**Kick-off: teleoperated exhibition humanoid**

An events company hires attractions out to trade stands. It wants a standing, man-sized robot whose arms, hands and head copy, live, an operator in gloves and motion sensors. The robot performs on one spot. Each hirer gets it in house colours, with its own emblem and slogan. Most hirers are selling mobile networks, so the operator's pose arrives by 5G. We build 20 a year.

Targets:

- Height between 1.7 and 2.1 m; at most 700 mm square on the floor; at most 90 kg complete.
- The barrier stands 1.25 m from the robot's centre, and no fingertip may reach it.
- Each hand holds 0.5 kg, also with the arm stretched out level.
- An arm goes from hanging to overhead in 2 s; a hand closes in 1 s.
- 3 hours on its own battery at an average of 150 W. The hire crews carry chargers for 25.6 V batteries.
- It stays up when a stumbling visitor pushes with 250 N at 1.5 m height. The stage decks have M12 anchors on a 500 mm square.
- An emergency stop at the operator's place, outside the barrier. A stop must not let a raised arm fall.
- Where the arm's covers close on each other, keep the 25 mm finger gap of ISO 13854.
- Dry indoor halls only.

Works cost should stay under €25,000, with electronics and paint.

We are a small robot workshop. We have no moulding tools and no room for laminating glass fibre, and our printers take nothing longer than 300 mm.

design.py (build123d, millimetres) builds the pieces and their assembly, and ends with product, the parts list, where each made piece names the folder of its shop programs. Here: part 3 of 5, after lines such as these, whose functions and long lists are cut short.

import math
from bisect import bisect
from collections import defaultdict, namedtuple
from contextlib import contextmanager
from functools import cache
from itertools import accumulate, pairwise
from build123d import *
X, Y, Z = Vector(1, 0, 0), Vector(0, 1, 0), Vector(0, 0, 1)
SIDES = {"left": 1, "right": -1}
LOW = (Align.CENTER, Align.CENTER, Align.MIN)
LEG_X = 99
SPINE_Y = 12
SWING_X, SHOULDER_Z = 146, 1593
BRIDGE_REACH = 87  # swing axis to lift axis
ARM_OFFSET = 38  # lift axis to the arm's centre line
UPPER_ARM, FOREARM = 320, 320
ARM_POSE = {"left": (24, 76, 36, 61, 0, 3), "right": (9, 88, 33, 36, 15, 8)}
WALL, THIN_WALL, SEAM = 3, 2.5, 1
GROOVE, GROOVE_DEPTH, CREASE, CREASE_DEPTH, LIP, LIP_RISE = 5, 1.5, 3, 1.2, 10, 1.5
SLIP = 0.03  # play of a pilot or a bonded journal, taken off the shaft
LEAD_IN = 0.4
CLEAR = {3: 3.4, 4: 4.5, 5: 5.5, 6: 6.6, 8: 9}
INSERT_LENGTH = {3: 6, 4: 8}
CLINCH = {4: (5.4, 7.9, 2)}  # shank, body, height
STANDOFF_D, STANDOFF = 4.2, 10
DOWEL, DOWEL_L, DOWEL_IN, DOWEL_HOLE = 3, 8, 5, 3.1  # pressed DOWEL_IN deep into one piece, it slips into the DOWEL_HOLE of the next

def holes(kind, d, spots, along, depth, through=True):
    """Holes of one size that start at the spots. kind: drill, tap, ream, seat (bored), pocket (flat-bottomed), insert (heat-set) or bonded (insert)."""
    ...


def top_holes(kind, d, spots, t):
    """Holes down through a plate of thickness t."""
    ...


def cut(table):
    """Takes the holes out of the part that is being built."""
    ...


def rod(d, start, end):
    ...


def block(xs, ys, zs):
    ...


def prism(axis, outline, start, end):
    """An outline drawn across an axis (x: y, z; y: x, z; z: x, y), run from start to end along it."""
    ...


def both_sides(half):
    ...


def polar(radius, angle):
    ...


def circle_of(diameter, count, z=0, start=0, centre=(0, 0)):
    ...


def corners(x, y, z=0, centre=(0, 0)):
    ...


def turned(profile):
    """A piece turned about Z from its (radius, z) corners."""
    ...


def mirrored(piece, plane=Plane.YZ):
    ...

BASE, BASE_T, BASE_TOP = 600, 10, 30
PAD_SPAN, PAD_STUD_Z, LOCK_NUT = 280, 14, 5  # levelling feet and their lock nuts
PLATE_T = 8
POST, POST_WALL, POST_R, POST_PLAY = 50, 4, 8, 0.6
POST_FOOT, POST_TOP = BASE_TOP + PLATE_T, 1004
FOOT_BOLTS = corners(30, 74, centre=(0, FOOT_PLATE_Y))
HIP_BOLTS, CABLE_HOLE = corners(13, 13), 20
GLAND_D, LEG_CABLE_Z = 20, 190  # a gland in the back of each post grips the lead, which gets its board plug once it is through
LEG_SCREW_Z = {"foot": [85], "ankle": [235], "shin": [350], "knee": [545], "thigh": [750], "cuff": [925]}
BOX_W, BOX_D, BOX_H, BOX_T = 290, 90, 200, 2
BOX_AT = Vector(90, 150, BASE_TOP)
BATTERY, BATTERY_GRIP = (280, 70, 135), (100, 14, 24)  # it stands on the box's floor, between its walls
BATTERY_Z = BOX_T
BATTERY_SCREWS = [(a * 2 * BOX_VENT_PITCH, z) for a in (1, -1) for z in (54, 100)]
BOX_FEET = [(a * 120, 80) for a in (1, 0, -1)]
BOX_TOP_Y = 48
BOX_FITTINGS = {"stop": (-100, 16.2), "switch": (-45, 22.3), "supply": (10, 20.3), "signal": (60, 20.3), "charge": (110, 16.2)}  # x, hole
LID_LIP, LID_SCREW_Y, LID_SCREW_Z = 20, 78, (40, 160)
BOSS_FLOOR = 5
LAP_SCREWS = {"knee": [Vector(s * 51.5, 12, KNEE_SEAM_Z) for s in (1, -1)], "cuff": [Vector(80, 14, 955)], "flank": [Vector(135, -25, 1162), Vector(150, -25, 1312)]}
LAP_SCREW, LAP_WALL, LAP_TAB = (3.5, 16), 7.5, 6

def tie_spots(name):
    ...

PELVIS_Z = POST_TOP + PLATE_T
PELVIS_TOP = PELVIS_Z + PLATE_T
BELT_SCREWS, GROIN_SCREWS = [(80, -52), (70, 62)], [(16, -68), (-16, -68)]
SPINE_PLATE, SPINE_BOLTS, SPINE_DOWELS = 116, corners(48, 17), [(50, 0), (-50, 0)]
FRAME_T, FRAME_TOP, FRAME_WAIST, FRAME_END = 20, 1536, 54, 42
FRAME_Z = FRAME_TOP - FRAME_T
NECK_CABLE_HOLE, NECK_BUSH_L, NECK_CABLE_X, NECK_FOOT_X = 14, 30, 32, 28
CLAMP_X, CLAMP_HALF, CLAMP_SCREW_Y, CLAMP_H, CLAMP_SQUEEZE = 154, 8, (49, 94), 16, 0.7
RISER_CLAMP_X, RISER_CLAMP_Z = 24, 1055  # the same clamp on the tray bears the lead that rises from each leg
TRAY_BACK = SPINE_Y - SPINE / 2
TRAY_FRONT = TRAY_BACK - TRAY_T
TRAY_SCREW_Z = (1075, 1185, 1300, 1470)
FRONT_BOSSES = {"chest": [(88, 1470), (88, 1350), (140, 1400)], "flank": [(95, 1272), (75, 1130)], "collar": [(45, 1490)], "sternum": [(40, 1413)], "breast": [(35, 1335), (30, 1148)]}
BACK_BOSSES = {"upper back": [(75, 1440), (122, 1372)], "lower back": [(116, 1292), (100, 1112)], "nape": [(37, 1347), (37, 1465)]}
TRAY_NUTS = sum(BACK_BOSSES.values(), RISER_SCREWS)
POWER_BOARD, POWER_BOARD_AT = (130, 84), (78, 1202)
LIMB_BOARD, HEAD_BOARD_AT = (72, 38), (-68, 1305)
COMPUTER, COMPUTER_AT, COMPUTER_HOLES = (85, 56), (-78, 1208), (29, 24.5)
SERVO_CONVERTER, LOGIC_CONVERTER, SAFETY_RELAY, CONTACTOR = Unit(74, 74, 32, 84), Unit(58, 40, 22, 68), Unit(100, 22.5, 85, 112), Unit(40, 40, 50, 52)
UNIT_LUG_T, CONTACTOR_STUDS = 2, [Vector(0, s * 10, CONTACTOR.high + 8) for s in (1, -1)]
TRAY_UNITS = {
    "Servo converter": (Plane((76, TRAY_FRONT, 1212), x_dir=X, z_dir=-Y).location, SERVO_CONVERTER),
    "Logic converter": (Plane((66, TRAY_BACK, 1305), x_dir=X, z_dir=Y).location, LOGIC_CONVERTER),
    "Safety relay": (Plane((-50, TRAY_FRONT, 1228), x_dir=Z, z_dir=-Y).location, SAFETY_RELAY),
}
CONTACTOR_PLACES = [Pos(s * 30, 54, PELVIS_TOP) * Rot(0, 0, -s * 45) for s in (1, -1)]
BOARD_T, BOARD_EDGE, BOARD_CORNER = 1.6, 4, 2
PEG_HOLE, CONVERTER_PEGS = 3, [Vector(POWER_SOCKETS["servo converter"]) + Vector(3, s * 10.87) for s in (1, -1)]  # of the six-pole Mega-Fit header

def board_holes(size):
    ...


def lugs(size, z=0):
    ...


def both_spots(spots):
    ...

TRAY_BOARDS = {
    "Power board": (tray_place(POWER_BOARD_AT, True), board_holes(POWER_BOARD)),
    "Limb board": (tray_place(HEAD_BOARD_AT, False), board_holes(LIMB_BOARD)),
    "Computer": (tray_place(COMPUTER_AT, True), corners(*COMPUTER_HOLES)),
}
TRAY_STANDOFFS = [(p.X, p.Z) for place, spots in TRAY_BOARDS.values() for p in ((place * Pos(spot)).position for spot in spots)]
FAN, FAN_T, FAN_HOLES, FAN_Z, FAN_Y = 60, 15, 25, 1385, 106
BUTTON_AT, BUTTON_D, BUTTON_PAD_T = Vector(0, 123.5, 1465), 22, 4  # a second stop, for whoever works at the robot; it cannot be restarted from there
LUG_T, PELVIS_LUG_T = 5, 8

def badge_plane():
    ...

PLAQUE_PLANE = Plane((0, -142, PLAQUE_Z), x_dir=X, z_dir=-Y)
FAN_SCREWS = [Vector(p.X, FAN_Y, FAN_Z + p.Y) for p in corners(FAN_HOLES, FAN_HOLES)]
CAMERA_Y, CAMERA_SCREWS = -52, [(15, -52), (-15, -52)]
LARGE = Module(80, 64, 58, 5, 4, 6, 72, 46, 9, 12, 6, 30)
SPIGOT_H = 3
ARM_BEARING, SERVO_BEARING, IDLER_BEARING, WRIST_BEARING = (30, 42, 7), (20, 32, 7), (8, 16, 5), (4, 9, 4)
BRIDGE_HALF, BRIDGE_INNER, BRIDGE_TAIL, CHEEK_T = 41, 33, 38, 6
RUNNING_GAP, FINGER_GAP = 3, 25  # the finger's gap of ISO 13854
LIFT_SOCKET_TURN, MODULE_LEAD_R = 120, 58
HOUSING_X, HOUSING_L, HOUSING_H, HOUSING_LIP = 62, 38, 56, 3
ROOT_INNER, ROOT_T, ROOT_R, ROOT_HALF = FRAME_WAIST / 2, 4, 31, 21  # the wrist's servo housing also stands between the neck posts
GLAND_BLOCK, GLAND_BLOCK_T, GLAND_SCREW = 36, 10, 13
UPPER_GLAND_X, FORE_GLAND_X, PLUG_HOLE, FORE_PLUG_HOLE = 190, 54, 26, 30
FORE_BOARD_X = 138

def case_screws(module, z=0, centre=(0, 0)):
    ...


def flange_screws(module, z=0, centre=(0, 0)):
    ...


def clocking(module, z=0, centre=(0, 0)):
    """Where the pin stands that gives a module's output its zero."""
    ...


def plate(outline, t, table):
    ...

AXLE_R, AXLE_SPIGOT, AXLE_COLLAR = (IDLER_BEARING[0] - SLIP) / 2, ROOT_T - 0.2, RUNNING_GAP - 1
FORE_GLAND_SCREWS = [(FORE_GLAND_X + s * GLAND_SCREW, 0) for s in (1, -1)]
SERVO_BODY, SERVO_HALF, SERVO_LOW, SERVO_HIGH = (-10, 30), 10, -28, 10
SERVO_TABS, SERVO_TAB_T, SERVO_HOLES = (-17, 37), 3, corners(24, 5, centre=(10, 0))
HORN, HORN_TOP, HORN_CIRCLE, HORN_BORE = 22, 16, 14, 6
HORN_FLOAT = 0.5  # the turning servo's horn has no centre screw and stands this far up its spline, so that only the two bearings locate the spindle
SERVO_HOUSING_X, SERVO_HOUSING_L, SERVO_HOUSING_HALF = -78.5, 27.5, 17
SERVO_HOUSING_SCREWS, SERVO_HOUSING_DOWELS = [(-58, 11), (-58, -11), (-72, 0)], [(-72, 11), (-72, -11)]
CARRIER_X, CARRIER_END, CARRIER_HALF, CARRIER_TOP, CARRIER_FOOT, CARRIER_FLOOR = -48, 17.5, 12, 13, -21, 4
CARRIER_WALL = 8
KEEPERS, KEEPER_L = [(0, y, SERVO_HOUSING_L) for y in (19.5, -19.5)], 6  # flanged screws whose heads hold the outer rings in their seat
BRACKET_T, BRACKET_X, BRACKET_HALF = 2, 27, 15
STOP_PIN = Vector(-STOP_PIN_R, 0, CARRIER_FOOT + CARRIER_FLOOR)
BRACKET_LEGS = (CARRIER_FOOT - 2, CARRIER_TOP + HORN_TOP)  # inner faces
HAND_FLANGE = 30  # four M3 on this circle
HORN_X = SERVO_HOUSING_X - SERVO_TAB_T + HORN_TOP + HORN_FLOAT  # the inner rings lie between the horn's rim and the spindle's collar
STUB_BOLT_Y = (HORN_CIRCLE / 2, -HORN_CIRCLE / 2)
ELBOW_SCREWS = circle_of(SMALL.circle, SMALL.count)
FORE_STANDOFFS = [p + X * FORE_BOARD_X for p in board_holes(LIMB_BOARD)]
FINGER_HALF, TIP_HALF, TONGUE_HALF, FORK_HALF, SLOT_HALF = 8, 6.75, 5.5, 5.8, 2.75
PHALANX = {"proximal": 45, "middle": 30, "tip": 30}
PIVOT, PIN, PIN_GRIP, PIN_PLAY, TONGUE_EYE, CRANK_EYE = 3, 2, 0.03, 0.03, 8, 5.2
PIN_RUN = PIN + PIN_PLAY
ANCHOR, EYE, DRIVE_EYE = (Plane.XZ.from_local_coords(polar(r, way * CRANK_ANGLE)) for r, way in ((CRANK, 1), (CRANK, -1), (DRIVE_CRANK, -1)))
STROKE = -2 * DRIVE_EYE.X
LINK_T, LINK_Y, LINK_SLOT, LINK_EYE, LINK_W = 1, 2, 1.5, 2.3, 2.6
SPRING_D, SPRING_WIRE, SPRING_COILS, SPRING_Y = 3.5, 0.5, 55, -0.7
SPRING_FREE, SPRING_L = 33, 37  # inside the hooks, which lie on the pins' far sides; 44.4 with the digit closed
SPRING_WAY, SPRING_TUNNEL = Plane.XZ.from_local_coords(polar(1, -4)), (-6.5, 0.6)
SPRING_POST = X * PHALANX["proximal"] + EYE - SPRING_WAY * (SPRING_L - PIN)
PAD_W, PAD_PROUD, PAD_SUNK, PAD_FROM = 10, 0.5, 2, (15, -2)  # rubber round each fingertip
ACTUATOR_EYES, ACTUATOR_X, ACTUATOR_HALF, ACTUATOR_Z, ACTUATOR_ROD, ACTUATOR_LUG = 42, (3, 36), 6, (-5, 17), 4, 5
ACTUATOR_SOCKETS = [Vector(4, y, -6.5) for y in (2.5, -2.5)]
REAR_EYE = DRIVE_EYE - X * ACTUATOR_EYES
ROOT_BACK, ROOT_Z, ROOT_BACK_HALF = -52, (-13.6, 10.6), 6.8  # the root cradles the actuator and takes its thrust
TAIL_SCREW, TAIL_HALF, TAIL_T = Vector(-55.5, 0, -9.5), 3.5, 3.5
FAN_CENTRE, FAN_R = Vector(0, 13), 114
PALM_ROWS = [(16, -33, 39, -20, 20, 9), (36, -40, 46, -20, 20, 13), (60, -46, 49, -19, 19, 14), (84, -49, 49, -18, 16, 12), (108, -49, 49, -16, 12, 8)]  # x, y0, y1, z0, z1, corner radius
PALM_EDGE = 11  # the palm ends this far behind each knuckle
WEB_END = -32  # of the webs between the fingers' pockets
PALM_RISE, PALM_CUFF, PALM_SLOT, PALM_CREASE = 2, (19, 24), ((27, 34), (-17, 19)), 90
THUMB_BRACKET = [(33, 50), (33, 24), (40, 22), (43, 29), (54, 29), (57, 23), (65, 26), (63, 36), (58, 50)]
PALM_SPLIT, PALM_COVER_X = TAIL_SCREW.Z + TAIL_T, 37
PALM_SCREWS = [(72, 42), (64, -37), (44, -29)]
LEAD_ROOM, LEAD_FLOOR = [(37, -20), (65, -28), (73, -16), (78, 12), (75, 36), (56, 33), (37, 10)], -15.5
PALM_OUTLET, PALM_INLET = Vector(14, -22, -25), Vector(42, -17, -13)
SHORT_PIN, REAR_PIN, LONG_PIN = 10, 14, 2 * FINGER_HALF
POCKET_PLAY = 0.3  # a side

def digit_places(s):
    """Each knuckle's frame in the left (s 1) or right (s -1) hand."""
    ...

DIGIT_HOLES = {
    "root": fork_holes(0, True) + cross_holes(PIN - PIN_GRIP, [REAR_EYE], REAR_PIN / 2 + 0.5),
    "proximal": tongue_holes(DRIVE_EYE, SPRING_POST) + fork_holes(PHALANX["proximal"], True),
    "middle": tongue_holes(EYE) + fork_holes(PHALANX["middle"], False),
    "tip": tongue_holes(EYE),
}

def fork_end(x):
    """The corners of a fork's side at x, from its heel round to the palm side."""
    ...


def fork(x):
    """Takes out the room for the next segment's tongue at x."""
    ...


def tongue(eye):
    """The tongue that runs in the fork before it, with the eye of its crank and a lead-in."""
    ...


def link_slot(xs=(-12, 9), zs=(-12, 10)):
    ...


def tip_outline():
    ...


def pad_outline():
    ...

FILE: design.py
@cache
def make_fingertip():
    with BuildPart() as part:
        extrude(Plane.XZ * tip_outline(), amount=TIP_HALF, both=True)
        fillet(part.edges().filter_by(lambda e: abs(e.center().Y) > TIP_HALF - 0.01 and e.center().X > 12), 1.2)
        extrude(Plane.XZ * pad_outline(), amount=PAD_W / 2, both=True, mode=Mode.SUBTRACT)
        add(tongue(EYE))
        add(link_slot(), mode=Mode.SUBTRACT)
        cut(DIGIT_HOLES["tip"])
    return part.part


@cache
def make_finger_root():
    r, (low, high), floor = FINGER_HALF, ROOT_Z, TAIL_SCREW.Z
    room, lug = ACTUATOR_HALF + 0.2, ACTUATOR_ROD / 2 + 0.2
    with BuildPart() as part:
        with BuildSketch(Plane.XZ):
            Polygon((ROOT_BACK, floor), (-30, floor), (-24, low), (-PALM_EDGE, low), (0, -r), *fork_end(0), (-9.5, high), (ROOT_BACK, high), align=None)
            Circle(r)
        extrude(amount=r, both=True)
        add([prism("z", [(ROOT_BACK, s * ROOT_BACK_HALF), (ROOT_BACK + 10.5, s * r), (ROOT_BACK, s * r)], low, high) for s in (1, -1)], mode=Mode.SUBTRACT)
        with BuildSketch(Plane(TAIL_SCREW)):
            Circle(TAIL_HALF)
            Rectangle(ROOT_BACK - TAIL_SCREW.X, 2 * TAIL_HALF, align=(Align.MIN, Align.CENTER))
            Circle(1.2, mode=Mode.SUBTRACT)
        extrude(amount=TAIL_T)
        fork(0)
        add(block((REAR_EYE.X + ACTUATOR_X[0] - 0.5, 0.1 - PALM_EDGE), (-room, room), ROOT_Z), mode=Mode.SUBTRACT)
        add([block((-PALM_EDGE, 0), (-FORK_HALF, FORK_HALF), (low, -3.5)), block((REAR_EYE.X - 2.8, -PALM_EDGE), (-lug, lug), (low, -3.5))], mode=Mode.SUBTRACT)
        cut(DIGIT_HOLES["root"])
    return part.part


def link_span(segment):
    return (X * PHALANX[segment] + EYE - ANCHOR).length


def link_outline(segment):
    span = link_span(segment)
    with BuildSketch() as sketch:
        Rectangle(span, LINK_W, align=(Align.MIN, Align.CENTER))
        with Locations((0, 0), (span, 0)):
            Circle(LINK_EYE)
    return sketch.sketch


def link_holes(segment):
    return top_holes("drill", PIN_RUN, [(0, 0), (link_span(segment), 0)], LINK_T)


@cache
def make_long_link():
    return plate(link_outline("proximal"), LINK_T, link_holes("proximal"))


@cache
def make_short_link():
    return plate(link_outline("middle"), LINK_T, link_holes("middle"))


@cache
def make_finger_spring():
    return tube(SPRING_D - 2 * SPRING_WIRE, SPRING_D, 0, SPRING_L)  # its hooks go round the post and the crank pin


def palm_skin(grow=0):
    with BuildPart() as part:
        for x, y0, y1, z0, z1, radius in PALM_ROWS:
            with BuildSketch(Plane.YZ.offset(x)):
                with Locations(((y0 + y1) / 2, (z0 + z1) / 2)):
                    RectangleRounded(y1 - y0 + 2 * grow, z1 - z0 + 2 * grow, radius + grow)
        loft()
    return part.part


@cache
def palm_solid():
    """Palm and back cover as one, with the pockets for five digits and their leads. The fingers drop in from the back; the thumb slides in endwise."""
    play, thumb = POCKET_PLAY, digit_places(1)["thumb"]
    r, tail = FINGER_HALF + play, TAIL_HALF + play
    with BuildPart() as part:
        add(palm_skin())
        add([palm_skin(PALM_RISE) & raised for raised in (block(PALM_CUFF, (-60, 60), (-30, 30)), prism("z", THUMB_BRACKET, 8, 30))])
        crease = Pos(FAN_CENTRE) * tube(2 * PALM_CREASE, 2 * (PALM_CREASE + CREASE), 13, 30)
        add([sunk.cut(palm_skin(-deep)) for sunk, deep in ((block(*PALM_SLOT, (10, 30)), PALM_RISE), (crease, CREASE_DEPTH))], mode=Mode.SUBTRACT)
        add(rod(2 * (FAN_R - PALM_EDGE + 2), FAN_CENTRE - Z * 30, FAN_CENTRE + Z * 30), mode=Mode.INTERSECT)
        pockets = [
            block((ROOT_BACK - play, 0), (-r, r), (ROOT_Z[0] - play, ROOT_Z[1] + play)),
            block((-PALM_EDGE, 30), (-r - 0.6, r + 0.6), (-30, 30)),
            block((TAIL_SCREW.X - tail, ROOT_BACK), (-tail, tail), (TAIL_SCREW.Z - play, PALM_SPLIT)),
            rod(1.7, TAIL_SCREW, TAIL_SCREW + Z * 11),
        ]
        for place in digit_places(1).values():
            add([pocket.moved(place) for pocket in pockets], mode=Mode.SUBTRACT)
        add([block((ROOT_BACK + 2, WEB_END), (-r - 2, r + 2), (ROOT_Z[0] - play, ROOT_Z[1] + play)).moved(digit_places(1)[name]) for name in ("middle", "ring")], mode=Mode.SUBTRACT)
        add([room.moved(thumb) for room in (block((ROOT_BACK - play, 0), (-5.5, 5.5), (LEAD_FLOOR + 0.4, 0)), rod(5, TAIL_SCREW, TAIL_SCREW - Z * 25))], mode=Mode.SUBTRACT)
        add([prism("z", LEAD_ROOM, LEAD_FLOOR, PALM_SPLIT), rod(5, PALM_INLET, PALM_OUTLET)], mode=Mode.SUBTRACT)
    return part.part


@cache
def make_left_palm():
    low, high = BRACKET_LEGS
    with BuildPart() as part:
        add(palm_solid())
        add(block((PALM_COVER_X, 120), (-60, 60), (-30, PALM_SPLIT)), mode=Mode.SUBTRACT)
        add(block((0, BRACKET_X), (low - BRACKET_T - 0.4, high + BRACKET_T + 0.4), (-BRACKET_HALF - 0.4, BRACKET_HALF + 0.4)), mode=Mode.SUBTRACT)
        cut(holes("insert", 3, [(BRACKET_X, p.X, p.Y) for p in circle_of(HAND_FLANGE, 4, 0, 45)], X, 0))
        cut(holes("drill", 1.7, [(x, y, PALM_SPLIT) for x, y in PALM_SCREWS], Z, 9, False))
    return part.part


@cache
def make_right_palm():
    return mirrored(make_left_palm(), Plane.XZ)


@cache
def make_left_hand_cover():
    with BuildPart() as part:
        add(palm_solid())
        add(block((PALM_COVER_X + 0.4, 120), (-60, 60), (-30, PALM_SPLIT)), mode=Mode.INTERSECT)
        cut(holes("drill", 2.5, [(x, y, PALM_SPLIT) for x, y in PALM_SCREWS], -Z, WALL) + holes("pocket", 5, [(x, y, PALM_SPLIT - WALL) for x, y in PALM_SCREWS], -Z, 20))
    return part.part


@cache
def make_right_hand_cover():
    return mirrored(make_left_hand_cover(), Plane.XZ)


# ---------------------------------------------------------------- circuit boards


def bare_board(size, pegs=()):
    with BuildPart() as part:
        with BuildSketch():
            RectangleRounded(*size, BOARD_CORNER)
            with Locations(*board_holes(size)):
                Circle(1.6, mode=Mode.SUBTRACT)
            for peg in pegs:
                with Locations(peg):
                    Circle(PEG_HOLE / 2, mode=Mode.SUBTRACT)
        extrude(amount=BOARD_T)
    return part.part


@cache
def make_power_board():
    return bare_board(POWER_BOARD, CONVERTER_PEGS)


@cache
def make_limb_board():
    return bare_board(LIMB_BOARD)


# ---------------------------------------------------------------- bought parts, at the sizes of their standards and catalogues

KEY = {3: 2.5, 4: 3, 5: 4, 6: 5, 8: 6}
CAP_HEAD = {3: 5.5, 4: 7, 5: 8.5, 6: 10, 8: 13}


def headed(profile, key, top, deep):
    with BuildPart() as part:
        add(turned(profile))
        with BuildSketch(Plane.XY.offset(top)):
            RegularPolygon(key / 2, 6, major_radius=False)
        extrude(amount=-deep, mode=Mode.SUBTRACT)
    return part.part


def shank(d, length):
    return [(0, -length), (0.4 * d, -length), (d / 2, 0.1 * d - length), (d / 2, 0)]


@cache
def make_cap_screw(d, length):
    r = CAP_HEAD[d] / 2
    return headed([*shank(d, length), (r, 0), (r, 0.9 * d), (0.9 * r, d), (0, d)], KEY[d], d, 0.55 * d)


@cache
def make_button_screw(d, length):
    r, high = 0.95 * d, 0.55 * d
    return headed([*shank(d, length), (r, 0), (r, 0.15 * high), (0.8 * r, 0.6 * high), (0.45 * r, high), (0, high)], KEY[d] - 0.5, high, 0.6 * high)

@cache
def make_flanged_screw():
    return headed([*shank(4, KEEPER_L), (4.7, 0), (4.7, 0.7), (3.4, 0.8), (2.9, 1.6), (1.8, 2.2), (0, 2.2)], 2.5, 2.2, 1.3)


@cache
def make_tapping_screw(d, length):
    return turned([(0, -length), (0.1 * d, -length), (d / 2, 0.8 * d - length), (d / 2, 0), (0.95 * d, 0), (0.95 * d, 0.48 * d), (0.62 * d, 0.83 * d), (0, 0.83 * d)])


@cache
def make_shoulder_screw():
    r = (WRIST_BEARING[0] - SLIP) / 2
    return headed([(0, -9), (1.5, -9), (1.5, -5), (r, -5), (r, 0), (3, 0), (3, 3), (0, 3)], 2, 3, 1.6)


def tube(inner, outer, z0, z1):
    return turned([(inner / 2, z0), (outer / 2, z0), (outer / 2, z1), (inner / 2, z1)])


@cache
def make_insert(d):
    return tube(d, d + 1, -INSERT_LENGTH[d], 0)


@cache
def make_clinch_nut():
    neck, outer, high = CLINCH[4]
    return turned([(2, -0.9), (neck / 2, -0.9), (neck / 2, 0), (outer / 2, 0), (outer / 2, high), (2, high)])


@cache
def make_standoff():
    return tube(3, STANDOFF_D, 0, STANDOFF)


@cache
def make_pin(d, length):
    return turned([(0, 0), (0.4 * d, 0), (d / 2, 0.1 * d), (d / 2, length - 0.1 * d), (0.4 * d, length), (0, length)])


@cache
def make_inner_ring(size):
    bore, outer, width = size
    r, shoulder = bore / 2, (bore + 0.32 * (outer - bore)) / 2
    return turned([(r, 0.2), (r + 0.2, 0), (shoulder, 0), (shoulder, width), (r + 0.2, width), (r, width - 0.2)])


@cache
def make_outer_ring(size, flange=0):
    """A flange, if it has one, is the first millimetre of its width."""
    bore, outer, width = size
    inner, r = (bore + 0.32 * (outer - bore) + 0.1) / 2, outer / 2
    shield = (outer - 0.32 * (outer - bore)) / 2
    rim = [(r + flange, 0), (r + flange, 1), (r, 1)] if flange else [(r - 0.2, 0), (r, 0.2)]
    return turned([(inner, 0.3), (shield, 0.3), (shield, 0), *rim, (r, width - 0.2), (r - 0.2, width), (shield, width), (shield, width - 0.3), (inner, width - 0.3)])


def socket_at(module):
    """The mouth of the keyed socket for supply and bus."""
    return Vector(module.d / 2 + 6, 0, -BRIDGE_INNER) if module is LARGE else Vector(module.d / 2 + 5, 0, 10 - module.length)


MODULE_PLUG, MODULE_PLUG_THREAD, MODULE_PLUG_TAIL = 12, 5, 22  # the large module's socket is threaded M12 x 1
CASE_THREAD, FLANGE_THREAD = 11, 9


@cache
def make_module_case(module):
    r, pilot, bore = module.d / 2, (module.pilot - SLIP) / 2, module.flange / 2 + 0.05
    with BuildPart() as part:
        add(turned([(0, -module.length), (r - 1.5, -module.length), (r, 1.5 - module.length), (r, 0), (pilot, 0), (pilot, module.pilot_h - LEAD_IN), (pilot - LEAD_IN, module.pilot_h), (pilot - 2, module.pilot_h), (pilot - 2, module.pilot_h - 1), (bore, module.pilot_h - 1), (bore, -12), (0, -12)]))
        add(tube(module.d - 1.5, module.d + 1, -0.6 * module.length, 1.5 - 0.6 * module.length), mode=Mode.SUBTRACT)
        mouth = socket_at(module)
        if module is LARGE:
            add(rod(MODULE_PLUG, (r - 3, 0, mouth.Z), mouth))
            cut(holes("pocket", MODULE_PLUG - 3, [mouth], -X, MODULE_PLUG_THREAD))
        else:
            add(block((r - 3, mouth.X), (-8, 8), (mouth.Z - 4, mouth.Z + 4)))
            add(block((r, mouth.X), (-6, 6), (mouth.Z - 2.5, mouth.Z + 2.5)), mode=Mode.SUBTRACT)
        cut(holes("drill", module.screw, case_screws(module), -Z, CASE_THREAD))
    return part.part


@cache
def make_module_output(module):
    r, spigot, top = module.flange / 2, (module.spigot - SLIP) / 2, module.flange_h
    with BuildPart() as part:
        add(turned([(0, -11.95), (r, -11.95), (r, top), (spigot, top), (spigot, top + SPIGOT_H - LEAD_IN), (spigot - LEAD_IN, top + SPIGOT_H), (0, top + SPIGOT_H)]))
        with Locations(*clocking(module, top + SPIGOT_H - DOWEL_L)):
            add(make_pin(DOWEL, DOWEL_L))
        cut(holes("drill", 4, flange_screws(module, top), -Z, FLANGE_THREAD))
    return part.part


@cache
def make_servo_case():
    with BuildPart() as part:
        with BuildSketch(Plane.XY.offset(SERVO_LOW)):
            with Locations((sum(SERVO_BODY) / 2, 0)):
                RectangleRounded(SERVO_BODY[1] - SERVO_BODY[0], 2 * SERVO_HALF, 2.5)
        extrude(amount=SERVO_HIGH - SERVO_LOW)
        chamfer(part.edges().group_by(Axis.Z)[0], 1)
        add(block(SERVO_TABS, (-9, 9), (0, SERVO_TAB_T)))
        cut(holes("drill", CLEAR[3], SERVO_HOLES, Z, SERVO_TAB_T) + holes("drill", 6.05, [(0, 0, SERVO_HIGH)], -Z, 8))
    return part.part


@cache
def make_servo_horn():
    with BuildPart() as part:
        add(turned([(0, SERVO_HIGH - 7.95), (3, SERVO_HIGH - 7.95), (3, SERVO_HIGH + 0.3), (HORN / 2, SERVO_HIGH + 0.3), (HORN / 2, HORN_TOP), (HORN_BORE / 2, HORN_TOP), (HORN_BORE / 2, HORN_TOP - 2.5), (0, HORN_TOP - 2.5)]))
        cut(holes("drill", 3, circle_of(HORN_CIRCLE, 4, HORN_TOP), -Z, HORN_TOP - SERVO_HIGH - 0.3))
    return part.part


def actuator_eye(reach):
    """An eye about Y on a shank that runs to x = reach."""
    with BuildPart() as part:
        with BuildSketch(Plane.XZ):
            Circle(ACTUATOR_LUG / 2)
            with Locations((reach / 2, 0)):
                Rectangle(abs(reach), ACTUATOR_ROD)
            Circle(PIN_RUN / 2, mode=Mode.SUBTRACT)
        extrude(amount=ACTUATOR_ROD / 2, both=True)
    return part.part


@cache
def make_actuator_case():
    bore, mouth = ACTUATOR_ROD / 2 + 0.025, ACTUATOR_SOCKETS[0]
    with BuildPart() as part:
        add(block(ACTUATOR_X, (-ACTUATOR_HALF, ACTUATOR_HALF), ACTUATOR_Z))
        fillet(part.edges().filter_by(Axis.X), 1)
        add([actuator_eye(ACTUATOR_X[0]), block((mouth.X, mouth.X + 5), (-2 * mouth.Y, 2 * mouth.Y), (mouth.Z - 1.5, ACTUATOR_Z[0]))])
        add(block((11.5, ACTUATOR_X[1]), (-bore, bore), (-bore, bore)), mode=Mode.SUBTRACT)
    return part.part


@cache
def make_actuator_rod():
    return actuator_eye(-30)


def hexagon(across, z0, z1):
    return prism("z", [polar(across / 2 / math.cos(math.pi / 6), 60 * k) for k in range(6)], z0, z1)


GLAND_THREAD, GLAND_H = 6, 27


@cache
def make_gland():
    with BuildPart() as part:
        add(turned([(0, -GLAND_THREAD), (GLAND_D / 2, -GLAND_THREAD), (GLAND_D / 2, 8), (11.5, 8), (11.5, GLAND_H - 5), (8.5, GLAND_H), (0, GLAND_H)]))
        add([hexagon(24, 0, 4), hexagon(24, 9, 18)])
        add(rod(12.5, -Z * GLAND_THREAD, Z * GLAND_H), mode=Mode.SUBTRACT)
    return part.part


@cache
def make_cable_bush(hole, length):
    r = hole / 2
    return turned([(r - 2, -length), (r - 0.5, -length), (r - 0.5, 1 - PLATE_T), (r, 2 - PLATE_T), (r, 0), (r + 1.5, 0), (r + 1.5, 1.5), (r - 2, 1.5)])


LINE_PLUG_L, LINE_PLUG_GRIP = 36, 14
# Screw-locked round plugs: coupling thread, and the heights of the socket's nose and of the plug's tail. No two kinds mate
Plug = namedtuple("Plug", "d nose tail")
ARM_PLUG, FOREARM_PLUG, STATION_PLUG = Plug(16, 11, 32), Plug(23, 14, 56), Plug(16, 9, 38)


@cache
def make_line_plug(lead):
    """Both halves, mated, as one piece"""
    with BuildPart() as part:
        with BuildSketch():
            RectangleRounded(lead + 9, lead + 3, 1.5)
        extrude(amount=LINE_PLUG_L)
        with BuildSketch(Plane.XY.offset(LINE_PLUG_L / 2)):
            RectangleRounded(lead + 11, lead + 5, 2)
        extrude(amount=6, both=True)
        cut(holes("pocket", lead, [(0, 0, 0)], Z, LINE_PLUG_GRIP) + holes("pocket", lead, [Z * LINE_PLUG_L], -Z, LINE_PLUG_GRIP))
    return part.part


@cache
def make_module_plug():
    """An angled plug: its nut goes over the socket, along -X, and its lead leaves along Z."""
    head = MODULE_LEAD_R - socket_at(LARGE).X
    with BuildPart() as part:
        with BuildSketch():
            Rectangle(head, MODULE_PLUG, align=(Align.MIN, Align.CENTER))
            with Locations((head, 0)):
                Circle(MODULE_PLUG / 2)
        extrude(amount=MODULE_PLUG / 2, both=True)
        add([rod(MODULE_PLUG + 3, -X * MODULE_PLUG_THREAD, X * 5), rod(MODULE_PLUG - 1, X * head, (head, 0, MODULE_PLUG_TAIL))])
        add(rod(MODULE_PLUG, -X * MODULE_PLUG_THREAD, (0, 0, 0)), mode=Mode.SUBTRACT)
    return part.part


@cache
def make_arm_socket(size):
    with BuildPart() as part:
        add([rod(GLAND_D, -Z * GLAND_BLOCK_T, (0, 0, 0)), hexagon(max(size.d, GLAND_D) + 4, 0, 3), rod(size.d, (0, 0, 0), Z * size.nose)])
        add(rod(size.d - 3, Z * 3, Z * size.nose), mode=Mode.SUBTRACT)
    return part.part


@cache
def make_cable_plug(size):
    r, nose, tail = size.d / 2, size.nose, size.tail
    return turned([(0, 4), (r - 1.6, 4), (r - 1.6, nose), (r, nose), (r, 5), (r + 1.5, 5), (r + 1.5, nose + 4), (r, nose + 4), (r, tail - 6), (r - 1.5, tail), (0, tail)])


@cache
def make_panel_nut(d):
    with BuildPart() as part:
        add(hexagon(d + 5, 0, 4))
        add(rod(d, (0, 0, 0), (0, 0, 4)), mode=Mode.SUBTRACT)
    return part.part


@cache
def make_stop_button():
    return turned([(0, -36), (9.5, -36), (9.5, -12), (11, -12), (11, 0), (14.5, 0), (14.5, 8), (9, 8), (9, 16), (20, 16), (20, 24), (14, 30), (0, 31)])


STATION, STATION_PITCH = (68, 106, 53), 44
STATION_GLAND = Vector(0, -STATION[1] / 2, 18)


@cache
def make_stop_station():
    with BuildPart() as part:
        with BuildSketch():
            RectangleRounded(*STATION[:2], 8)
        extrude(amount=STATION[2])
        fillet(part.edges().group_by(Axis.Z)[-1], 3)
        with Locations((0, -STATION_PITCH / 2, STATION[2])):
            add(make_stop_button())
        with Locations((0, STATION_PITCH / 2, STATION[2])):
            add(turned([(0, 0), (14.5, 0), (14.5, 11), (12, 11), (12, 9), (0, 9)]))
        with Locations(Plane(STATION_GLAND, z_dir=-Y)):
            add(make_gland())
    return part.part


@cache
def make_main_switch():
    with BuildPart() as part:
        add(turned([(0, -36), (9.5, -36), (9.5, -12), (11, -12), (11, 0), (15, 0), (15, 7), (12, 10), (0, 10)]))
        add(block((-14, 14), (-3, 3), (7, 22)))
    return part.part


@cache
def make_panel_socket():
    return turned([(0, -18), (6, -18), (6, -9), (8, -9), (8, 0), (10, 0), (10, 2), (8, 2), (8, STATION_PLUG.nose), (6.5, STATION_PLUG.nose), (6.5, 2), (0, 2)])


@cache
def make_levelling_foot():
    with BuildPart() as part:
        add(turned([(0, 0), (25, 0), (25, 5), (12, 9), (5, 9), (5, BASE_TOP - 1), (4, BASE_TOP), (0, BASE_TOP)]))
        add(hexagon(17, 9, PAD_STUD_Z))
    return part.part


@cache
def make_lock_nut():
    with BuildPart() as part:
        add(hexagon(16, 0, LOCK_NUT))
        add(rod(10, (0, 0, 0), (0, 0, LOCK_NUT)), mode=Mode.SUBTRACT)
    return part.part


@cache
def make_battery():
    width, deep, high = BATTERY
    with BuildPart() as part:
        add(block((-width / 2, width / 2), (BOX_T, BOX_T + deep), (BATTERY_Z, BATTERY_Z + high)))
        fillet(part.edges(), 5)
        with BuildSketch(Plane((0, BOX_T + deep, BATTERY_Z + high / 2), x_dir=X, z_dir=-Y)):
            RectangleRounded(BATTERY_GRIP[0], BATTERY_GRIP[2], 6)
        extrude(amount=BATTERY_GRIP[1], taper=-20, mode=Mode.SUBTRACT)
        cut(holes("drill", 4, [(x, BOX_T, z) for x, z in BATTERY_SCREWS], Y, 10))
    return part.part


@cache
def make_computer():
    with BuildPart() as part:
        with BuildSketch():
            RectangleRounded(*COMPUTER, 3)
            with Locations(*corners(*COMPUTER_HOLES)):
                Circle(1.6, mode=Mode.SUBTRACT)
        extrude(amount=BOARD_T)
        add([block((-18, 14), (-15, 15), (BOARD_T, 12)), block((-42.5, -22), (2, 18), (BOARD_T, 15)), block((-42.5, -25), (-17, -3), (BOARD_T, 17)), block((32, 42), (-15, 15), (BOARD_T, 11))])
    return part.part


def unit_lugs(size, screw):
    with BuildSketch() as sketch:
        SlotCenterToCenter(size.span, 11)
    return plate(sketch.sketch, UNIT_LUG_T, top_holes("drill", CLEAR[screw], lugs(size), UNIT_LUG_T))


@cache
def make_converter(size):
    length, width, high, _ = size
    with BuildPart() as part:
        Box(length, width, high, align=LOW)
        with BuildSketch(Plane.XY.offset(high)):
            with GridLocations(0, 5, 1, width // 5 - 1):
                Rectangle(length, 2.4)
        extrude(amount=-6, mode=Mode.SUBTRACT)
        add(unit_lugs(size, 3))
    return part.part


@cache
def make_safety_relay():
    length, width, high, _ = SAFETY_RELAY
    with BuildPart() as part:
        add([prism("y", both_sides([(length / 2, 0), (length / 2, high - 25), (length / 2 - 18, high - 25), (length / 2 - 18, high)]), -width / 2, width / 2), unit_lugs(SAFETY_RELAY, 3)])
    return part.part


@cache
def make_contactor():
    with BuildPart() as part:
        Cylinder(CONTACTOR.width / 2, CONTACTOR.high, align=LOW)
        fillet(part.edges().sort_by(Axis.Z)[-1], 2)
        add([unit_lugs(CONTACTOR, 4), *(rod(8, stud, stud - Z * 10) for stud in CONTACTOR_STUDS)])
    return part.part


@cache
def make_fan():
    with BuildPart() as part:
        with BuildSketch():
            RectangleRounded(FAN, FAN, 4)
            Circle(FAN / 2 - 2, mode=Mode.SUBTRACT)
            Circle(12)
            with PolarLocations(0, 7):
                Rectangle(FAN / 2 - 1.5, 2, align=(Align.MIN, Align.CENTER))
        extrude(amount=FAN_T)
        cut(top_holes("drill", CLEAR[3], corners(FAN_HOLES, FAN_HOLES), FAN_T))
    return part.part


@cache
def make_camera():
    with BuildPart() as part:
        add([block((-20, 20), (-5, 5), (0, 2)), block((-10, 10), (-12, 2), (0, 28)), rod(14, (0, -12, 18), (0, -30, 18))])
        cut(top_holes("drill", CLEAR[3], [(x, 0) for x, _ in CAMERA_SCREWS], 2))
    return part.part


# ---------------------------------------------------------------- where each copy lies, and the order in which it goes in

PLACES, BODIES = defaultdict(list), defaultdict(list, frame=[])
JOINS, JOINTS, LINK_LOOPS, STOPS, SPRINGS, DRIVES, TOOLS, CABLES, ORDER, BENCH = ([] for _ in range(10))
SCREW_STANDARD = {"Cap screw": "ISO4762 M", "Button screw": "ISO7380 M", "Tapping screw": "TAPPING "}
SCREW_KINDS = {}
FLOOR = Location()


def point(frame, *local):
    return (frame * Pos(Vector(*local))).position


def heading(frame, way):
    return point(frame, way) - frame.position


def listed(vector):
    return [round(v, 5) for v in vector]


def facing(at, z_dir, x_dir=None):
    return Plane(at, x_dir=x_dir, z_dir=z_dir).location


def side_plate(y, up=1):
    """Stands a flat piece on edge, its underside on that y; with up -1 it is turned over."""
    return facing((0, y, 0), -up * Y, X)


def new_copy(piece, place, body):
    PLACES[piece].append(place)
    BODIES[body].append(name := f"{piece}-{len(PLACES[piece])}")
    return name


def step(names, way, travel, *further):
    """further: more straight moves, from the end of the first outward."""
    way = Vector(way).normalized()
    course = {"path": [listed(move) for move in (way * travel, *further)]} if further else {"from": listed(way), "travel": travel}
    (BENCH[-1] if BENCH else ORDER).append({"put": names, **course})


def put(piece, place, body, way, travel):
    step([name := new_copy(piece, place, body)], way, travel)
    return name


@contextmanager
def built_aside(name, way, travel, *further):
    BENCH.append([])
    yield
    ORDER.append({"group": name, "steps": BENCH.pop()})
    step([f"@{name}"], way, travel, *further)


def fit(piece, frame, spots, way, body, travel, into=None, by="press"):
    """Small parts that all go in the same way; into names the copy that they are joined to."""
    names = [new_copy(piece, frame * facing(spot, way), body) for spot in spots]
    step(names, heading(frame, way), travel)
    JOINS.extend([name, into, by] for name in names if into)
    return names


def screws(kind, d, length, frame, spots, way, body, well=0):
    standard = f"{SCREW_STANDARD[kind]}{d}x{length}"
    SCREW_KINDS[piece := f"{kind} {standard.split()[1]}"] = standard
    return fit(piece, frame, spots, way, body, length + well + 2)


def inserts(d, frame, spots, way, body, into, by="press"):
    return fit(f"Insert M{d}", frame, spots, way, body, INSERT_LENGTH[d] + 2, into, by)


def dowels(frame, spots, way, body, into):
    fit(f"Pin {DOWEL}x{DOWEL_L}", frame, [Vector(p) - way * DOWEL_IN for p in spots], way, body, DOWEL_IN + 2, into)


def dowelled(frame, half, spots, body, into):
    for s in (1, -1):
        dowels(frame, [(x, s * half, z) for x, z in spots], s * Y, body, into)


def both_faces(kind, d, length, frame, half, spots, body, sides=(1, -1), well=0):
    for s in sides:
        screws(kind, d, length, frame, [(x, s * half, z) for x, z, *_ in map(tuple, spots)], s * Y, body, well)


def unit(fixed, moving, place, bodies, way, travel, moved=None):
    """The two parts of a bought unit, put in together."""
    names = [new_copy(fixed, place, bodies[0]), new_copy(moving, moved or place, bodies[1])]
    step(names, way, travel)
    return names


def bearing(name, place, outer, inner, way, travel):
    """outer and inner are the bodies that the two rings move with."""
    return unit(f"{name} outer ring", f"{name} inner ring", place, (outer, inner), way, travel)


def pressed(*pairs):
    JOINS.extend([a, b, "press"] for a, b in pairs)


def bonded(*pairs):
    """Inner rings slide to their place on the journal and set there in a retaining compound that hand tools can part."""
    JOINS.extend([a, b, "glue"] for a, b in pairs)


def hinge(name, on, moves, frame, axis, limits=None, pose=0, at=(0, 0, 0)):
    JOINTS.append({"name": name, "type": "hinge", "on": on, "moves": moves, "at": listed(point(frame, at)), "axis": listed(heading(frame, axis)), **({"range": [v - pose for v in limits]} if limits else {})})


def drive(joint, by, rating):
    DRIVES.append({"joint": joint, "by": by, **rating})


LARGE_RATING = {"rated": 24, "peak": 54, "speed": 90, "brake": True}
SMALL_RATING = {"rated": 7.8, "peak": 18, "speed": 120, "brake": True}
SERVO_RATING = {"rated": 1.6, "peak": 4.4, "speed": 180}
FINGER_RATING = {"rated": 50, "peak": 90, "speed": 15}


def arm_frames(side, angles=None):
    """The frame of each link, X along the limb and Z toward the biceps."""
    s, (swing, lift, twist, elbow, roll, bend) = SIDES[side], angles or ARM_POSE[side]
    bridge = Pos(s * SWING_X, SPINE_Y, SHOULDER_Z) * Rot(0, 0, 90 - s * (90 + swing))
    yoke = bridge * Pos(BRIDGE_REACH, 0, 0) * Rot(0, 90 - lift, 0)
    upper = yoke * Pos(0, 0, ARM_OFFSET) * Rot(s * twist, 0, 0)
    fore = upper * Pos(UPPER_ARM, 0, 0) * Rot(0, -elbow, 0)
    wrist = fore * Pos(FOREARM, 0, 0) * Rot(s * roll, 0, 0)
    return bridge, yoke, upper, fore, wrist, wrist * Rot(0, 0, -s * bend)


def plan_base():
    put("Base plate", Pos(0, 0, BASE_TOP - BASE_T), "frame", Z, 20)
    for k, p in enumerate(corners(PAD_SPAN, PAD_SPAN), 1):
        with built_aside(f"levelling foot {k}", -Z, 15):
            put("Levelling foot", Pos(p), "frame", Z, 10)
            put("Lock nut", Pos(p + Z * (BASE_TOP - BASE_T - LOCK_NUT)), "frame", Z, 20)


def plan_battery_box():
    box = Pos(BOX_AT)
    with built_aside("battery box", Z, 20):
        pan = put("Battery box", box, "frame", Z, 20)
        for s in (1, -1):
            fit("Clinch nut", box, [(s * (BOX_W / 2 - BOX_T), LID_SCREW_Y, z) for z in LID_SCREW_Z], -s * X, "frame", 5, pan)
        for piece, fitting, thread in (("Stop socket", "stop", 16), ("Main switch", "switch", 22), ("Cable gland", "supply", 20), ("Cable gland", "signal", 20), ("Charge socket", "charge", 16)):
            x = BOX_FITTINGS[fitting][0]
            put(piece, box * Pos(x, BOX_TOP_Y, BOX_H), "frame", Z, 40)
            put(f"Panel nut M{thread}", box * Pos(x, BOX_TOP_Y, BOX_H - BOX_T - 4), "frame", -Z, 40)
    screws("Button screw", 5, 10, box, [(x, y, BOX_T) for x, y in BOX_FEET], Z, "frame")
    step([new_copy("Battery", box, "frame")], Z, 4, Y * 100)  # it rides over the heads of those screws and drops behind them
    screws("Button screw", 4, 10, box, [(x, 0, z) for x, z in BATTERY_SCREWS], -Y, "frame")
    put("Battery lid", box, "frame", Y, 30)
    for s in (1, -1):
        screws("Button screw", 4, 8, box, [(s * (BOX_W / 2 + BOX_T), LID_SCREW_Y, z) for z in LID_SCREW_Z], s * X, "frame")


def side_screws(frame, seats, s):
    for p in seats:
        screws("Tapping screw", *LAP_SCREW, frame, [(s * p.X, p.Y, p.Z)], X * math.copysign(1, s * p.X), "frame")


def plan_leg(side):
    leg, hand = Pos(SIDES[side] * LEG_X, 0, 0), side.capitalize()
    with built_aside(f"{side} post", Z, 20):
        foot = put("Foot plate", leg * Pos(0, 0, BASE_TOP), "frame", Z, 10)
        post = put("Leg post", leg * Pos(0, 0, POST_FOOT), "frame", Z, 10)
        hip = put("Hip plate", leg * Pos(0, 0, POST_TOP), "frame", Z, 10)
        JOINS.extend([[foot, post, "weld"], [hip, post, "weld"]])  # MAG, all round
    screws("Cap screw", 8, 16, leg, [p + Z * POST_FOOT for p in FOOT_BOLTS], Z, "frame")
    fit("Cable gland", leg, [(0, POST / 2, LEG_CABLE_Z)], Y, "frame", 35)
    halves = {name: (f"{name.capitalize()} front", f"{name.capitalize()} back") for name in ("ankle", "foot", "knee", "shin")}
    halves.update(cuff=(f"{hand} cuff front", f"{hand} cuff back"), thigh=(f"{hand} thigh front", "Thigh back"))
    for name, (front, back) in halves.items():
        put(back, leg, "frame", Y, 80)
        screws("Cap screw", 4, 10, leg, [(0, POST / 2 + BOSS_FLOOR, z) for z in LEG_SCREW_Z[name]], Y, "frame", 55)
        with built_aside(f"{side} {name} front", -Y, 130):
            inserts(4, leg, tie_spots(name), Y, "frame", shell := put(front, leg, "frame", -Y, 10))
            if name == "knee":
                JOINS.append([put("Knee guard", leg, "frame", -Y, 10), shell, "glue"])
        screws("Cap screw", 4, 12, leg, [p + Y * BOSS_FLOOR for p in tie_spots(name)], Y, "frame", 75)
        side_screws(leg, LAP_SCREWS.get(name, ()), SIDES[side])


def board_on_standoffs(piece, place, spots, body):
    put(piece, place, body, heading(place, Z), 15)
    screws("Cap screw", 3, 6, place, [p + Z * BOARD_T for p in spots], Z, body)


def riser_clamp(s):
    return facing((s * RISER_CLAMP_X, TRAY_BACK, RISER_CLAMP_Z), -Y, -s * Z)


def plan_clamp(place):
    put("Cable clamp", place, "frame", heading(place, -Z), 10)
    screws("Cap screw", 4, 25, place, [(0, y, -CLAMP_H) for y in CLAMP_SCREW_Y], -Z, "frame")


def plan_trunk():
    shoulders = Pos(0, SPINE_Y, FRAME_Z)
    with built_aside("pelvis", Z, 20):
        pelvis = put("Pelvis plate", Pos(0, 0, PELVIS_Z), "frame", Z, 10)
        spine = put("Spine", Pos(0, SPINE_Y, PELVIS_TOP), "frame", Z, 10)
        cap = put("Spine plate", shoulders * Pos(0, 0, -PLATE_T), "frame", Z, 10)
        JOINS.extend([[pelvis, spine, "weld"], [cap, spine, "weld"]])  # MAG, all round
        dowels(shoulders, SPINE_DOWELS, Z, "frame", cap)
    screws("Cap screw", 8, 16, FLOOR, [p + Vector(s * LEG_X, 0, PELVIS_TOP) for s in (1, -1) for p in HIP_BOLTS], Z, "frame")
    fit("Hip bush", FLOOR, [(s * LEG_X, 0, PELVIS_TOP) for s in (1, -1)], Z, "frame", 2 * PLATE_T + 2, pelvis)
    for place in CONTACTOR_PLACES:
        put("Contactor", place, "frame", Z, 60)
        screws("Cap screw", 4, 10, place, lugs(CONTACTOR, UNIT_LUG_T), Z, "frame", CONTACTOR.high + 10)
    with built_aside("tray", -Y, 45, Z * 480):
        tray = put("Tray", facing((0, TRAY_BACK, 0), -Y, X), "frame", -Y, 10)
        fit("Clinch nut", FLOOR, [(x, TRAY_FRONT, z) for x, z in both_spots(TRAY_NUTS)], -Y, "frame", 5, tray)
        fit("Standoff", FLOOR, [(x, TRAY_FRONT, z) for x, z in TRAY_STANDOFFS], Y, "frame", 12, tray)
        for piece, (place, spots) in TRAY_BOARDS.items():
            board_on_standoffs(piece, place, spots, "frame")
        for piece, (place, size) in TRAY_UNITS.items():
            put(piece, place, "frame", heading(place, Z), 10)
            screws("Button screw", 3, 5, place, lugs(size, UNIT_LUG_T), Z, "frame")
    screws("Button screw", 6, 10, FLOOR, [(0, TRAY_FRONT, z) for z in TRAY_SCREW_Z], -Y, "frame", 120)
    lug_screws = lambda spots: screws("Cap screw", 4, 16, FLOOR, [(x, y, PELVIS_TOP + PELVIS_LUG_T) for x, y in spots], Z, "frame")
    for side, s in SIDES.items():
        plan_clamp(riser_clamp(s))
        put(f"{side.capitalize()} belt", FLOOR, "frame", s * X, 150)
        lug_screws([(s * x, y) for x, y in BELT_SCREWS])
    put("Groin plate", FLOOR, "frame", -Y, 70)
    lug_screws(GROIN_SCREWS)
    frame = put("Shoulder frame", shoulders, "frame", Z, 10)
    screws("Cap screw", 6, 30, shoulders, [p + Z * FRAME_T for p in SPINE_BOLTS], Z, "frame")
    fit("Cable bush", FLOOR, [(s * NECK_CABLE_X, SPINE_Y, FRAME_TOP) for s in (1, -1)], Z, "frame", NECK_BUSH_L + 2, frame)
    for s in SIDES.values():
        plan_clamp(Pos(s * CLAMP_X, SPINE_Y, FRAME_Z))


def plan_torso_shells():
    pairs = lambda name: [(f"{side.capitalize()} {name}", s) for side, s in SIDES.items()]
    fronts = [(piece, [(s * x, z) for x, z in FRONT_BOSSES[name]]) for name in ("flank", "chest") for piece, s in pairs(name)]
    fronts += [(piece, both_spots(FRONT_BOSSES[name])) for piece, name in (("Breast panel", "breast"), ("Sternum panel", "sternum"), ("Collar", "collar"))]
    trims = {"Collar": ("Badge", badge_plane().offset(-1).location), "Sternum panel": ("Plaque", PLAQUE_PLANE.location)}
    for piece, spots in fronts:
        with built_aside(piece.lower(), -Y, 170):
            shell = put(piece, FLOOR, "frame", -Y, 10)
            inserts(4, FLOOR, [(x, TRAY_FRONT, z) for x, z in spots], Y, "frame", shell)
            if piece in trims:
                trim, place = trims[piece]
                JOINS.append([put(trim, place, "frame", heading(place, Z), 5), shell, "glue"])
        screws("Cap screw", 4, 10, FLOOR, [(x, TRAY_BACK, z) for x, z in spots], Y, "frame")
    back_screws = lambda spots: screws("Cap screw", 4, 12, FLOOR, [(x, TRAY_BACK + BOSS_FLOOR, z) for x, z in spots], Y, "frame", 120)
    for name in ("lower back", "upper back"):
        for piece, s in pairs(name):
            put(piece, FLOOR, "frame", Y, 140)
            back_screws([(s * x, z) for x, z in BACK_BOSSES[name]])
    for s in SIDES.values():
        side_screws(FLOOR, LAP_SCREWS["flank"], s)
    with built_aside("nape", Y, 140):
        inserts(3, FLOOR, FAN_SCREWS, -Y, "frame", put("Nape panel", FLOOR, "frame", Y, 10))
        fit("Stop button", FLOOR, [BUTTON_AT], Y, "frame", 40)
        fit(f"Panel nut M{BUTTON_D}", FLOOR, [BUTTON_AT - Y * BUTTON_PAD_T], -Y, "frame", 40)
        put("Fan", facing((0, FAN_Y, FAN_Z), -Y, X), "frame", -Y, 10)
        screws("Cap screw", 3, 20, FLOOR, [p - Y * FAN_T for p in FAN_SCREWS], -Y, "frame")
    back_screws(both_spots(BACK_BOSSES["nape"]))


def plan_servo_head(fixed, turning, bodies, stop_pin=False):
    """Housing, bearings, spindle, the turning servo and the carrier. fixed and turning are the frames before and after the turn; gives the servo's case and horn."""
    base, middle, end = bodies
    along = lambda frame, x: frame * facing((x, 0, 0), X, Z)
    out = heading(fixed, X)
    housing = put("Servo housing", along(fixed, SERVO_HOUSING_X), base, out, 10)
    dowelled(fixed, ROOT_INNER, SERVO_HOUSING_DOWELS, base, housing)
    top = SERVO_HOUSING_X + SERVO_HOUSING_L
    rings = [bearing("Servo bearing", along(fixed, top - k * SERVO_BEARING[2]), base, middle, out, 20) for k in (2, 1)]
    fit("Flanged screw", along(fixed, SERVO_HOUSING_X), KEEPERS, Z, base, KEEPER_L + 2)
    spindle = put("Servo spindle", along(turning, HORN_X), middle, out, 25)
    pressed(*((outer, housing) for outer, _ in rings))
    bonded(*((inner, spindle) for _, inner in rings))
    tabs = SERVO_HOUSING_X - SERVO_TAB_T
    turn = unit("Servo case", "Servo horn", along(fixed, tabs), (base, middle), -out, 20, along(turning, tabs + HORN_FLOAT))
    screws("Cap screw", 3, 10, along(fixed, tabs), SERVO_HOLES, -Z, base)
    carrier = put("Servo carrier", turning * side_plate(CARRIER_HALF), middle, out, 10)
    if stop_pin:
        fit(f"Pin {DOWEL}x{DOWEL_L}", turning, [STOP_PIN], -Z, middle, DOWEL_L, carrier)
    screws("Cap screw", 3, 30, turning, [(CARRIER_X + CARRIER_WALL, y, 0) for y in STUB_BOLT_Y], X, middle, 35)
    return turn


def plan_bend_servo(turning, bent, bodies):
    on_carrier = Pos(0, 0, CARRIER_TOP) * Rot(0, 0, 180)
    bend = unit("Servo case", "Servo horn", turning * on_carrier, bodies, heading(turning, Z), 35, bent * on_carrier)
    screws("Button screw", 3, 8, turning * on_carrier, [p + Z * SERVO_TAB_T for p in SERVO_HOLES], Z, bodies[0])
    return bend


def plan_bracket(bent, bodies):
    """The horn bracket with its four flange screws; gives the bracket."""
    bracket = put("Horn bracket", bent, bodies[1], heading(bent, -X), 45)
    screws("Button screw", 3, 8, bent, [(BRACKET_X - BRACKET_T, p.X, p.Y) for p in circle_of(HAND_FLANGE, 4, 0, 45)], -X, bodies[1])
    return bracket


def plan_bracket_pivot(bent, bodies, bracket):
    foot = BRACKET_LEGS[0] - BRACKET_T - 1
    screws("Button screw", 3, 6, bent, circle_of(HORN_CIRCLE, 4, BRACKET_LEGS[1] + BRACKET_T), Z, bodies[1])
    outer, inner = bearing("Wrist bearing", bent * Pos(0, 0, foot), bodies[1], bodies[0], heading(bent, -Z), 6)
    pressed((outer, bracket))
    bonded((inner, fit("Shoulder screw", bent, [(0, 0, foot)], -Z, bodies[0], 11)[0]))


def plan_digit_joints(name, place, hand, segments):
    """The actuator swings on its rear eye and pushes the first segment's crank; each link bends the next joint with the one before."""
    loop = lambda a, b, at: LINK_LOOPS.append({"between": [f"{name} {a}", f"{name} {b}"], "at": listed(point(place, at)), "axis": listed(heading(place, Y))})
    hinge(f"{name} drive joint", hand, f"{name} drive", place, -Y, at=REAR_EYE)
    JOINTS.append({"name": name, "type": "slide", "on": f"{name} drive", "moves": f"{name} rod", "at": listed(point(place, REAR_EYE + X * ACTUATOR_X[1])), "axis": listed(heading(place, X)), "range": [0, round(STROKE, 2)]})
    loop("rod", "proximal", DRIVE_EYE)
    on, at = hand, Vector()
    for segment, following, y in zip(segments, [*segments[1:], None], (LINK_Y, -LINK_Y, 0)):
        hinge(f"{name} {segment} joint", on, f"{name} {segment}", place, -Y, at=at)
        if following:
            hinge(f"{name} {segment} link joint", on, f"{name} {segment} link", place, -Y, at=at + ANCHOR + Y * y)
            loop(f"{segment} link", following, at + X * PHALANX[segment] + EYE + Y * y)
        on, at = f"{name} {segment}", at + X * PHALANX[segment]

def plan_digit(name, place, hand, segments, way):
    """One digit, built from the tip to the root, so that each crank pin is pressed in the open before its tongue enters the fork."""
    back, body = heading(place, -X), {segment: f"{name} {segment}" for segment in segments}
    at = dict(zip(segments, (X * x for x in accumulate([0, *(PHALANX[segment] for segment in segments)]))))

    def pins(into, carrier, *rows):
        step(names := [new_copy(f"Hinge pin {d}x{length}", place * facing(spot + Y * (length / 2), -Y), carrier) for d, length, spot in rows], heading(place, Y), 20)
        pressed(*((pin, into) for pin in names))

    plan_digit_joints(name, place, hand, segments)
    with built_aside(name, heading(place, way), 65):
        piece = put("Fingertip", place * Pos(at["tip"]), body["tip"], back, 10)
        JOINS.append([put("Finger pad", place * Pos(at["tip"]) * side_plate(PAD_W / 2), body["tip"], heading(place, X + Z), 8), piece, "glue"])
        anchors = []
        for segment, following in zip(segments[-2::-1], segments[::-1]):
            first, crank, anchor = segment == "proximal", at[following] + EYE, at[segment] + ANCHOR
            link, y = ("Long link", LINK_Y) if first else ("Short link", -LINK_Y)
            put(link, place * facing(anchor + Y * (y + LINK_T / 2), -Y, crank - anchor), f"{body[segment]} link", back, 10)
            pins(piece, body[following], (PIN, SHORT_PIN, crank))
            if first:
                hook = SPRING_POST - SPRING_WAY * (PIN / 2) + Y * SPRING_Y
                spring = put("Finger spring", place * facing(hook, SPRING_WAY), body[segment], back, 10)
                SPRINGS.append({"copy": spring, "from": [body[segment], listed(point(place, hook))], "to": [body[following], listed(point(place, hook + SPRING_WAY * SPRING_L))]})
            piece = put(f"{segment.capitalize()} phalanx", place * Pos(at[segment]), body[segment], back, 65)
            pins(piece, body[segment], (PIVOT, LONG_PIN, at[following]), *anchors, *[(PIN, SHORT_PIN, SPRING_POST)] * first)
            anchors = [(PIN, LONG_PIN, anchor)]
        drive(name, unit("Finger drive case", "Finger drive rod", place * Pos(REAR_EYE), (f"{name} drive", f"{name} rod"), back, 10, place * Pos(DRIVE_EYE)), FINGER_RATING)
        pins(piece, body["proximal"], (PIN, SHORT_PIN, DRIVE_EYE))
        root = put("Finger root", place, hand, heading(place, Z), 30)
        pins(root, hand, (PIVOT, LONG_PIN, Vector()), *anchors, (PIN, REAR_PIN, REAR_EYE))
    STOPS.append({"joint": name, "at": 0, "between": [piece, root]})
    screws("Tapping screw", 2.2, 9.5, place, [TAIL_SCREW], -Z, hand, 20)


def palm_place(bent, s):
    return bent * facing((0, 0, 0), -s * Y, X)


def plan_hand(side, bent, bodies):
    s, hand = SIDES[side], bodies[1]
    palm = palm_place(bent, s)
    with built_aside(f"{side} hand", heading(bent, X), 45):
        shell = put(f"{side.capitalize()} palm", palm, hand, heading(palm, Z), 10)
        inserts(3, bent, [(BRACKET_X, p.X, p.Y) for p in circle_of(HAND_FLANGE, 4, 0, 45)], -X, hand, shell)
        for name, place in digit_places(s).items():
            plan_digit(f"{side} {name}", palm * place, hand, *((("proximal", "tip"), X) if name == "thumb" else (tuple(PHALANX), -Z)))
        put(f"{side.capitalize()} hand cover", palm, hand, heading(palm, -Z), 15)
        screws("Tapping screw", 2.2, 9.5, palm, [(x, s * y, PALM_SPLIT - WALL) for x, y in PALM_SCREWS], -Z, hand, 12)
        bracket = plan_bracket(bent, bodies)
    plan_bracket_pivot(bent, bodies, bracket)
    TOOLS.append({"on": shell, "at": listed(point(palm, 85, 0, 30)), "payload_kg": 0.5})


def plan_axle(frame, x, y, parent, body):
    """The axle that is pressed into the parent plate's face at y."""
    pressed((put("Idler axle", frame * facing((x, y, 0), -Y), body, heading(frame, -Y), 6), parent))


def plan_idler_plate(piece, frame, x, inner, t, bodies):
    """The bearing is pressed into its plate on the bench, up to its flange; its inner ring then slips over the axle."""
    with built_aside(f"{bodies[0]} idler", heading(frame, -Y), 10):
        side = put(piece, frame * side_plate(-inner - t, -1), bodies[0], heading(frame, -Y), 10)
        ring, inner_ring = bearing("Idler bearing", frame * facing((x, RUNNING_GAP - AXLE_COLLAR - inner, 0), -Y), *bodies, heading(frame, Y), 7)
        pressed((ring, side))
    bonded((inner_ring, next(name for name in BODIES[bodies[1]] if name.startswith("Idler axle"))))


def gland_block(link, frame, x, body, way):
    with built_aside(f"{body} gland", way, 10):
        put(f"{link} gland block", frame * Pos(x, 0, -GLAND_BLOCK_T / 2), body, heading(frame, Z), 10)
        for fitting in (f"{link} socket", f"{link} plug"):
            fit(fitting, frame, [(x, 0, -GLAND_BLOCK_T / 2)], -Z, body, 12)


def module_places(side):
    """Case and output of the swing, lift, twist and elbow modules."""
    bridge, yoke, upper, fore, _, _ = arm_frames(side)
    s = SIDES[side]
    drop = FRAME_Z - SHOULDER_Z
    twist_x = HOUSING_X + HOUSING_L
    return {
        "swing": (Pos(s * SWING_X, SPINE_Y, FRAME_Z) * Rot(0, 0, 90 + s * 30), bridge * Pos(0, 0, drop)),
        "lift": (bridge * facing((BRIDGE_REACH, BRIDGE_INNER, 0), Y, X) * Rot(0, 0, LIFT_SOCKET_TURN), yoke * facing((0, BRIDGE_INNER, 0), Y, X)),
        "arm twist": (upper * facing((twist_x, 0, 0), -X, Z), yoke * facing((twist_x, 0, ARM_OFFSET), -X, Z)),
        "elbow": (fore * facing((0, ROOT_INNER, 0), Y, X) * Rot(0, 0, -45), upper * facing((UPPER_ARM, ROOT_INNER, 0), Y, X)),
    }


def fore_board_place(fore):
    return fore * facing((FORE_BOARD_X, STANDOFF - ROOT_INNER - ROOT_T, 0), Y, X)


def plan_forearm(side, bodies):
    _, _, upper, fore, wrist, bent = arm_frames(side)
    b_upper, b_fore, b_wrist, b_hand = bodies[2:]
    across, outer = heading(fore, Y), ROOT_INNER + ROOT_T
    case, output = module_places(side)["elbow"]
    put("Drive forearm plate", fore * side_plate(outer), b_fore, across, 10)
    drive(f"{side} elbow", unit("Small module case", "Small module output", case, (b_fore, b_upper), -across, 15, output), SMALL_RATING)
    both_faces("Button screw", 3, 10, fore, outer, ELBOW_SCREWS, b_fore, (1,))
    gland_block("Forearm", fore, FORE_GLAND_X, b_fore, -across)
    with built_aside(f"{side} wrist", -across, 10):
        drive(f"{side} forearm twist", plan_servo_head(fore * Pos(FOREARM, 0, 0), wrist, (b_fore, b_wrist, b_hand), stop_pin=True), SERVO_RATING)
        drive(f"{side} wrist", plan_bend_servo(wrist, bent, (b_wrist, b_hand)), SERVO_RATING)
    with built_aside(f"{side} idler plate", -across, 15):
        idler = put("Idler forearm plate", fore * side_plate(-ROOT_INNER), b_fore, -across, 10)
        fit("Standoff", fore, [(p.X, -outer, p.Y) for p in FORE_STANDOFFS], Y, b_fore, 12, idler)
        plan_axle(fore, 0, -outer, idler, b_fore)
    both_faces("Button screw", 4, 12, fore, outer, FORE_GLAND_SCREWS, b_fore)
    both_faces("Button screw", 3, 10, fore, outer, [(FOREARM + x, z) for x, z in SERVO_HOUSING_SCREWS], b_fore)
    # The board slides in between the plates, and its screws go in through the drive plate
    step([new_copy("Limb board", board := fore_board_place(fore), b_fore)], across, 3, heading(fore, Z) * 45)
    screws("Cap screw", 3, 6, board, [p + Z * BOARD_T for p in board_holes(LIMB_BOARD)], Z, b_fore, 2 * ROOT_INNER)
    plan_hand(side, bent, (b_wrist, b_hand))
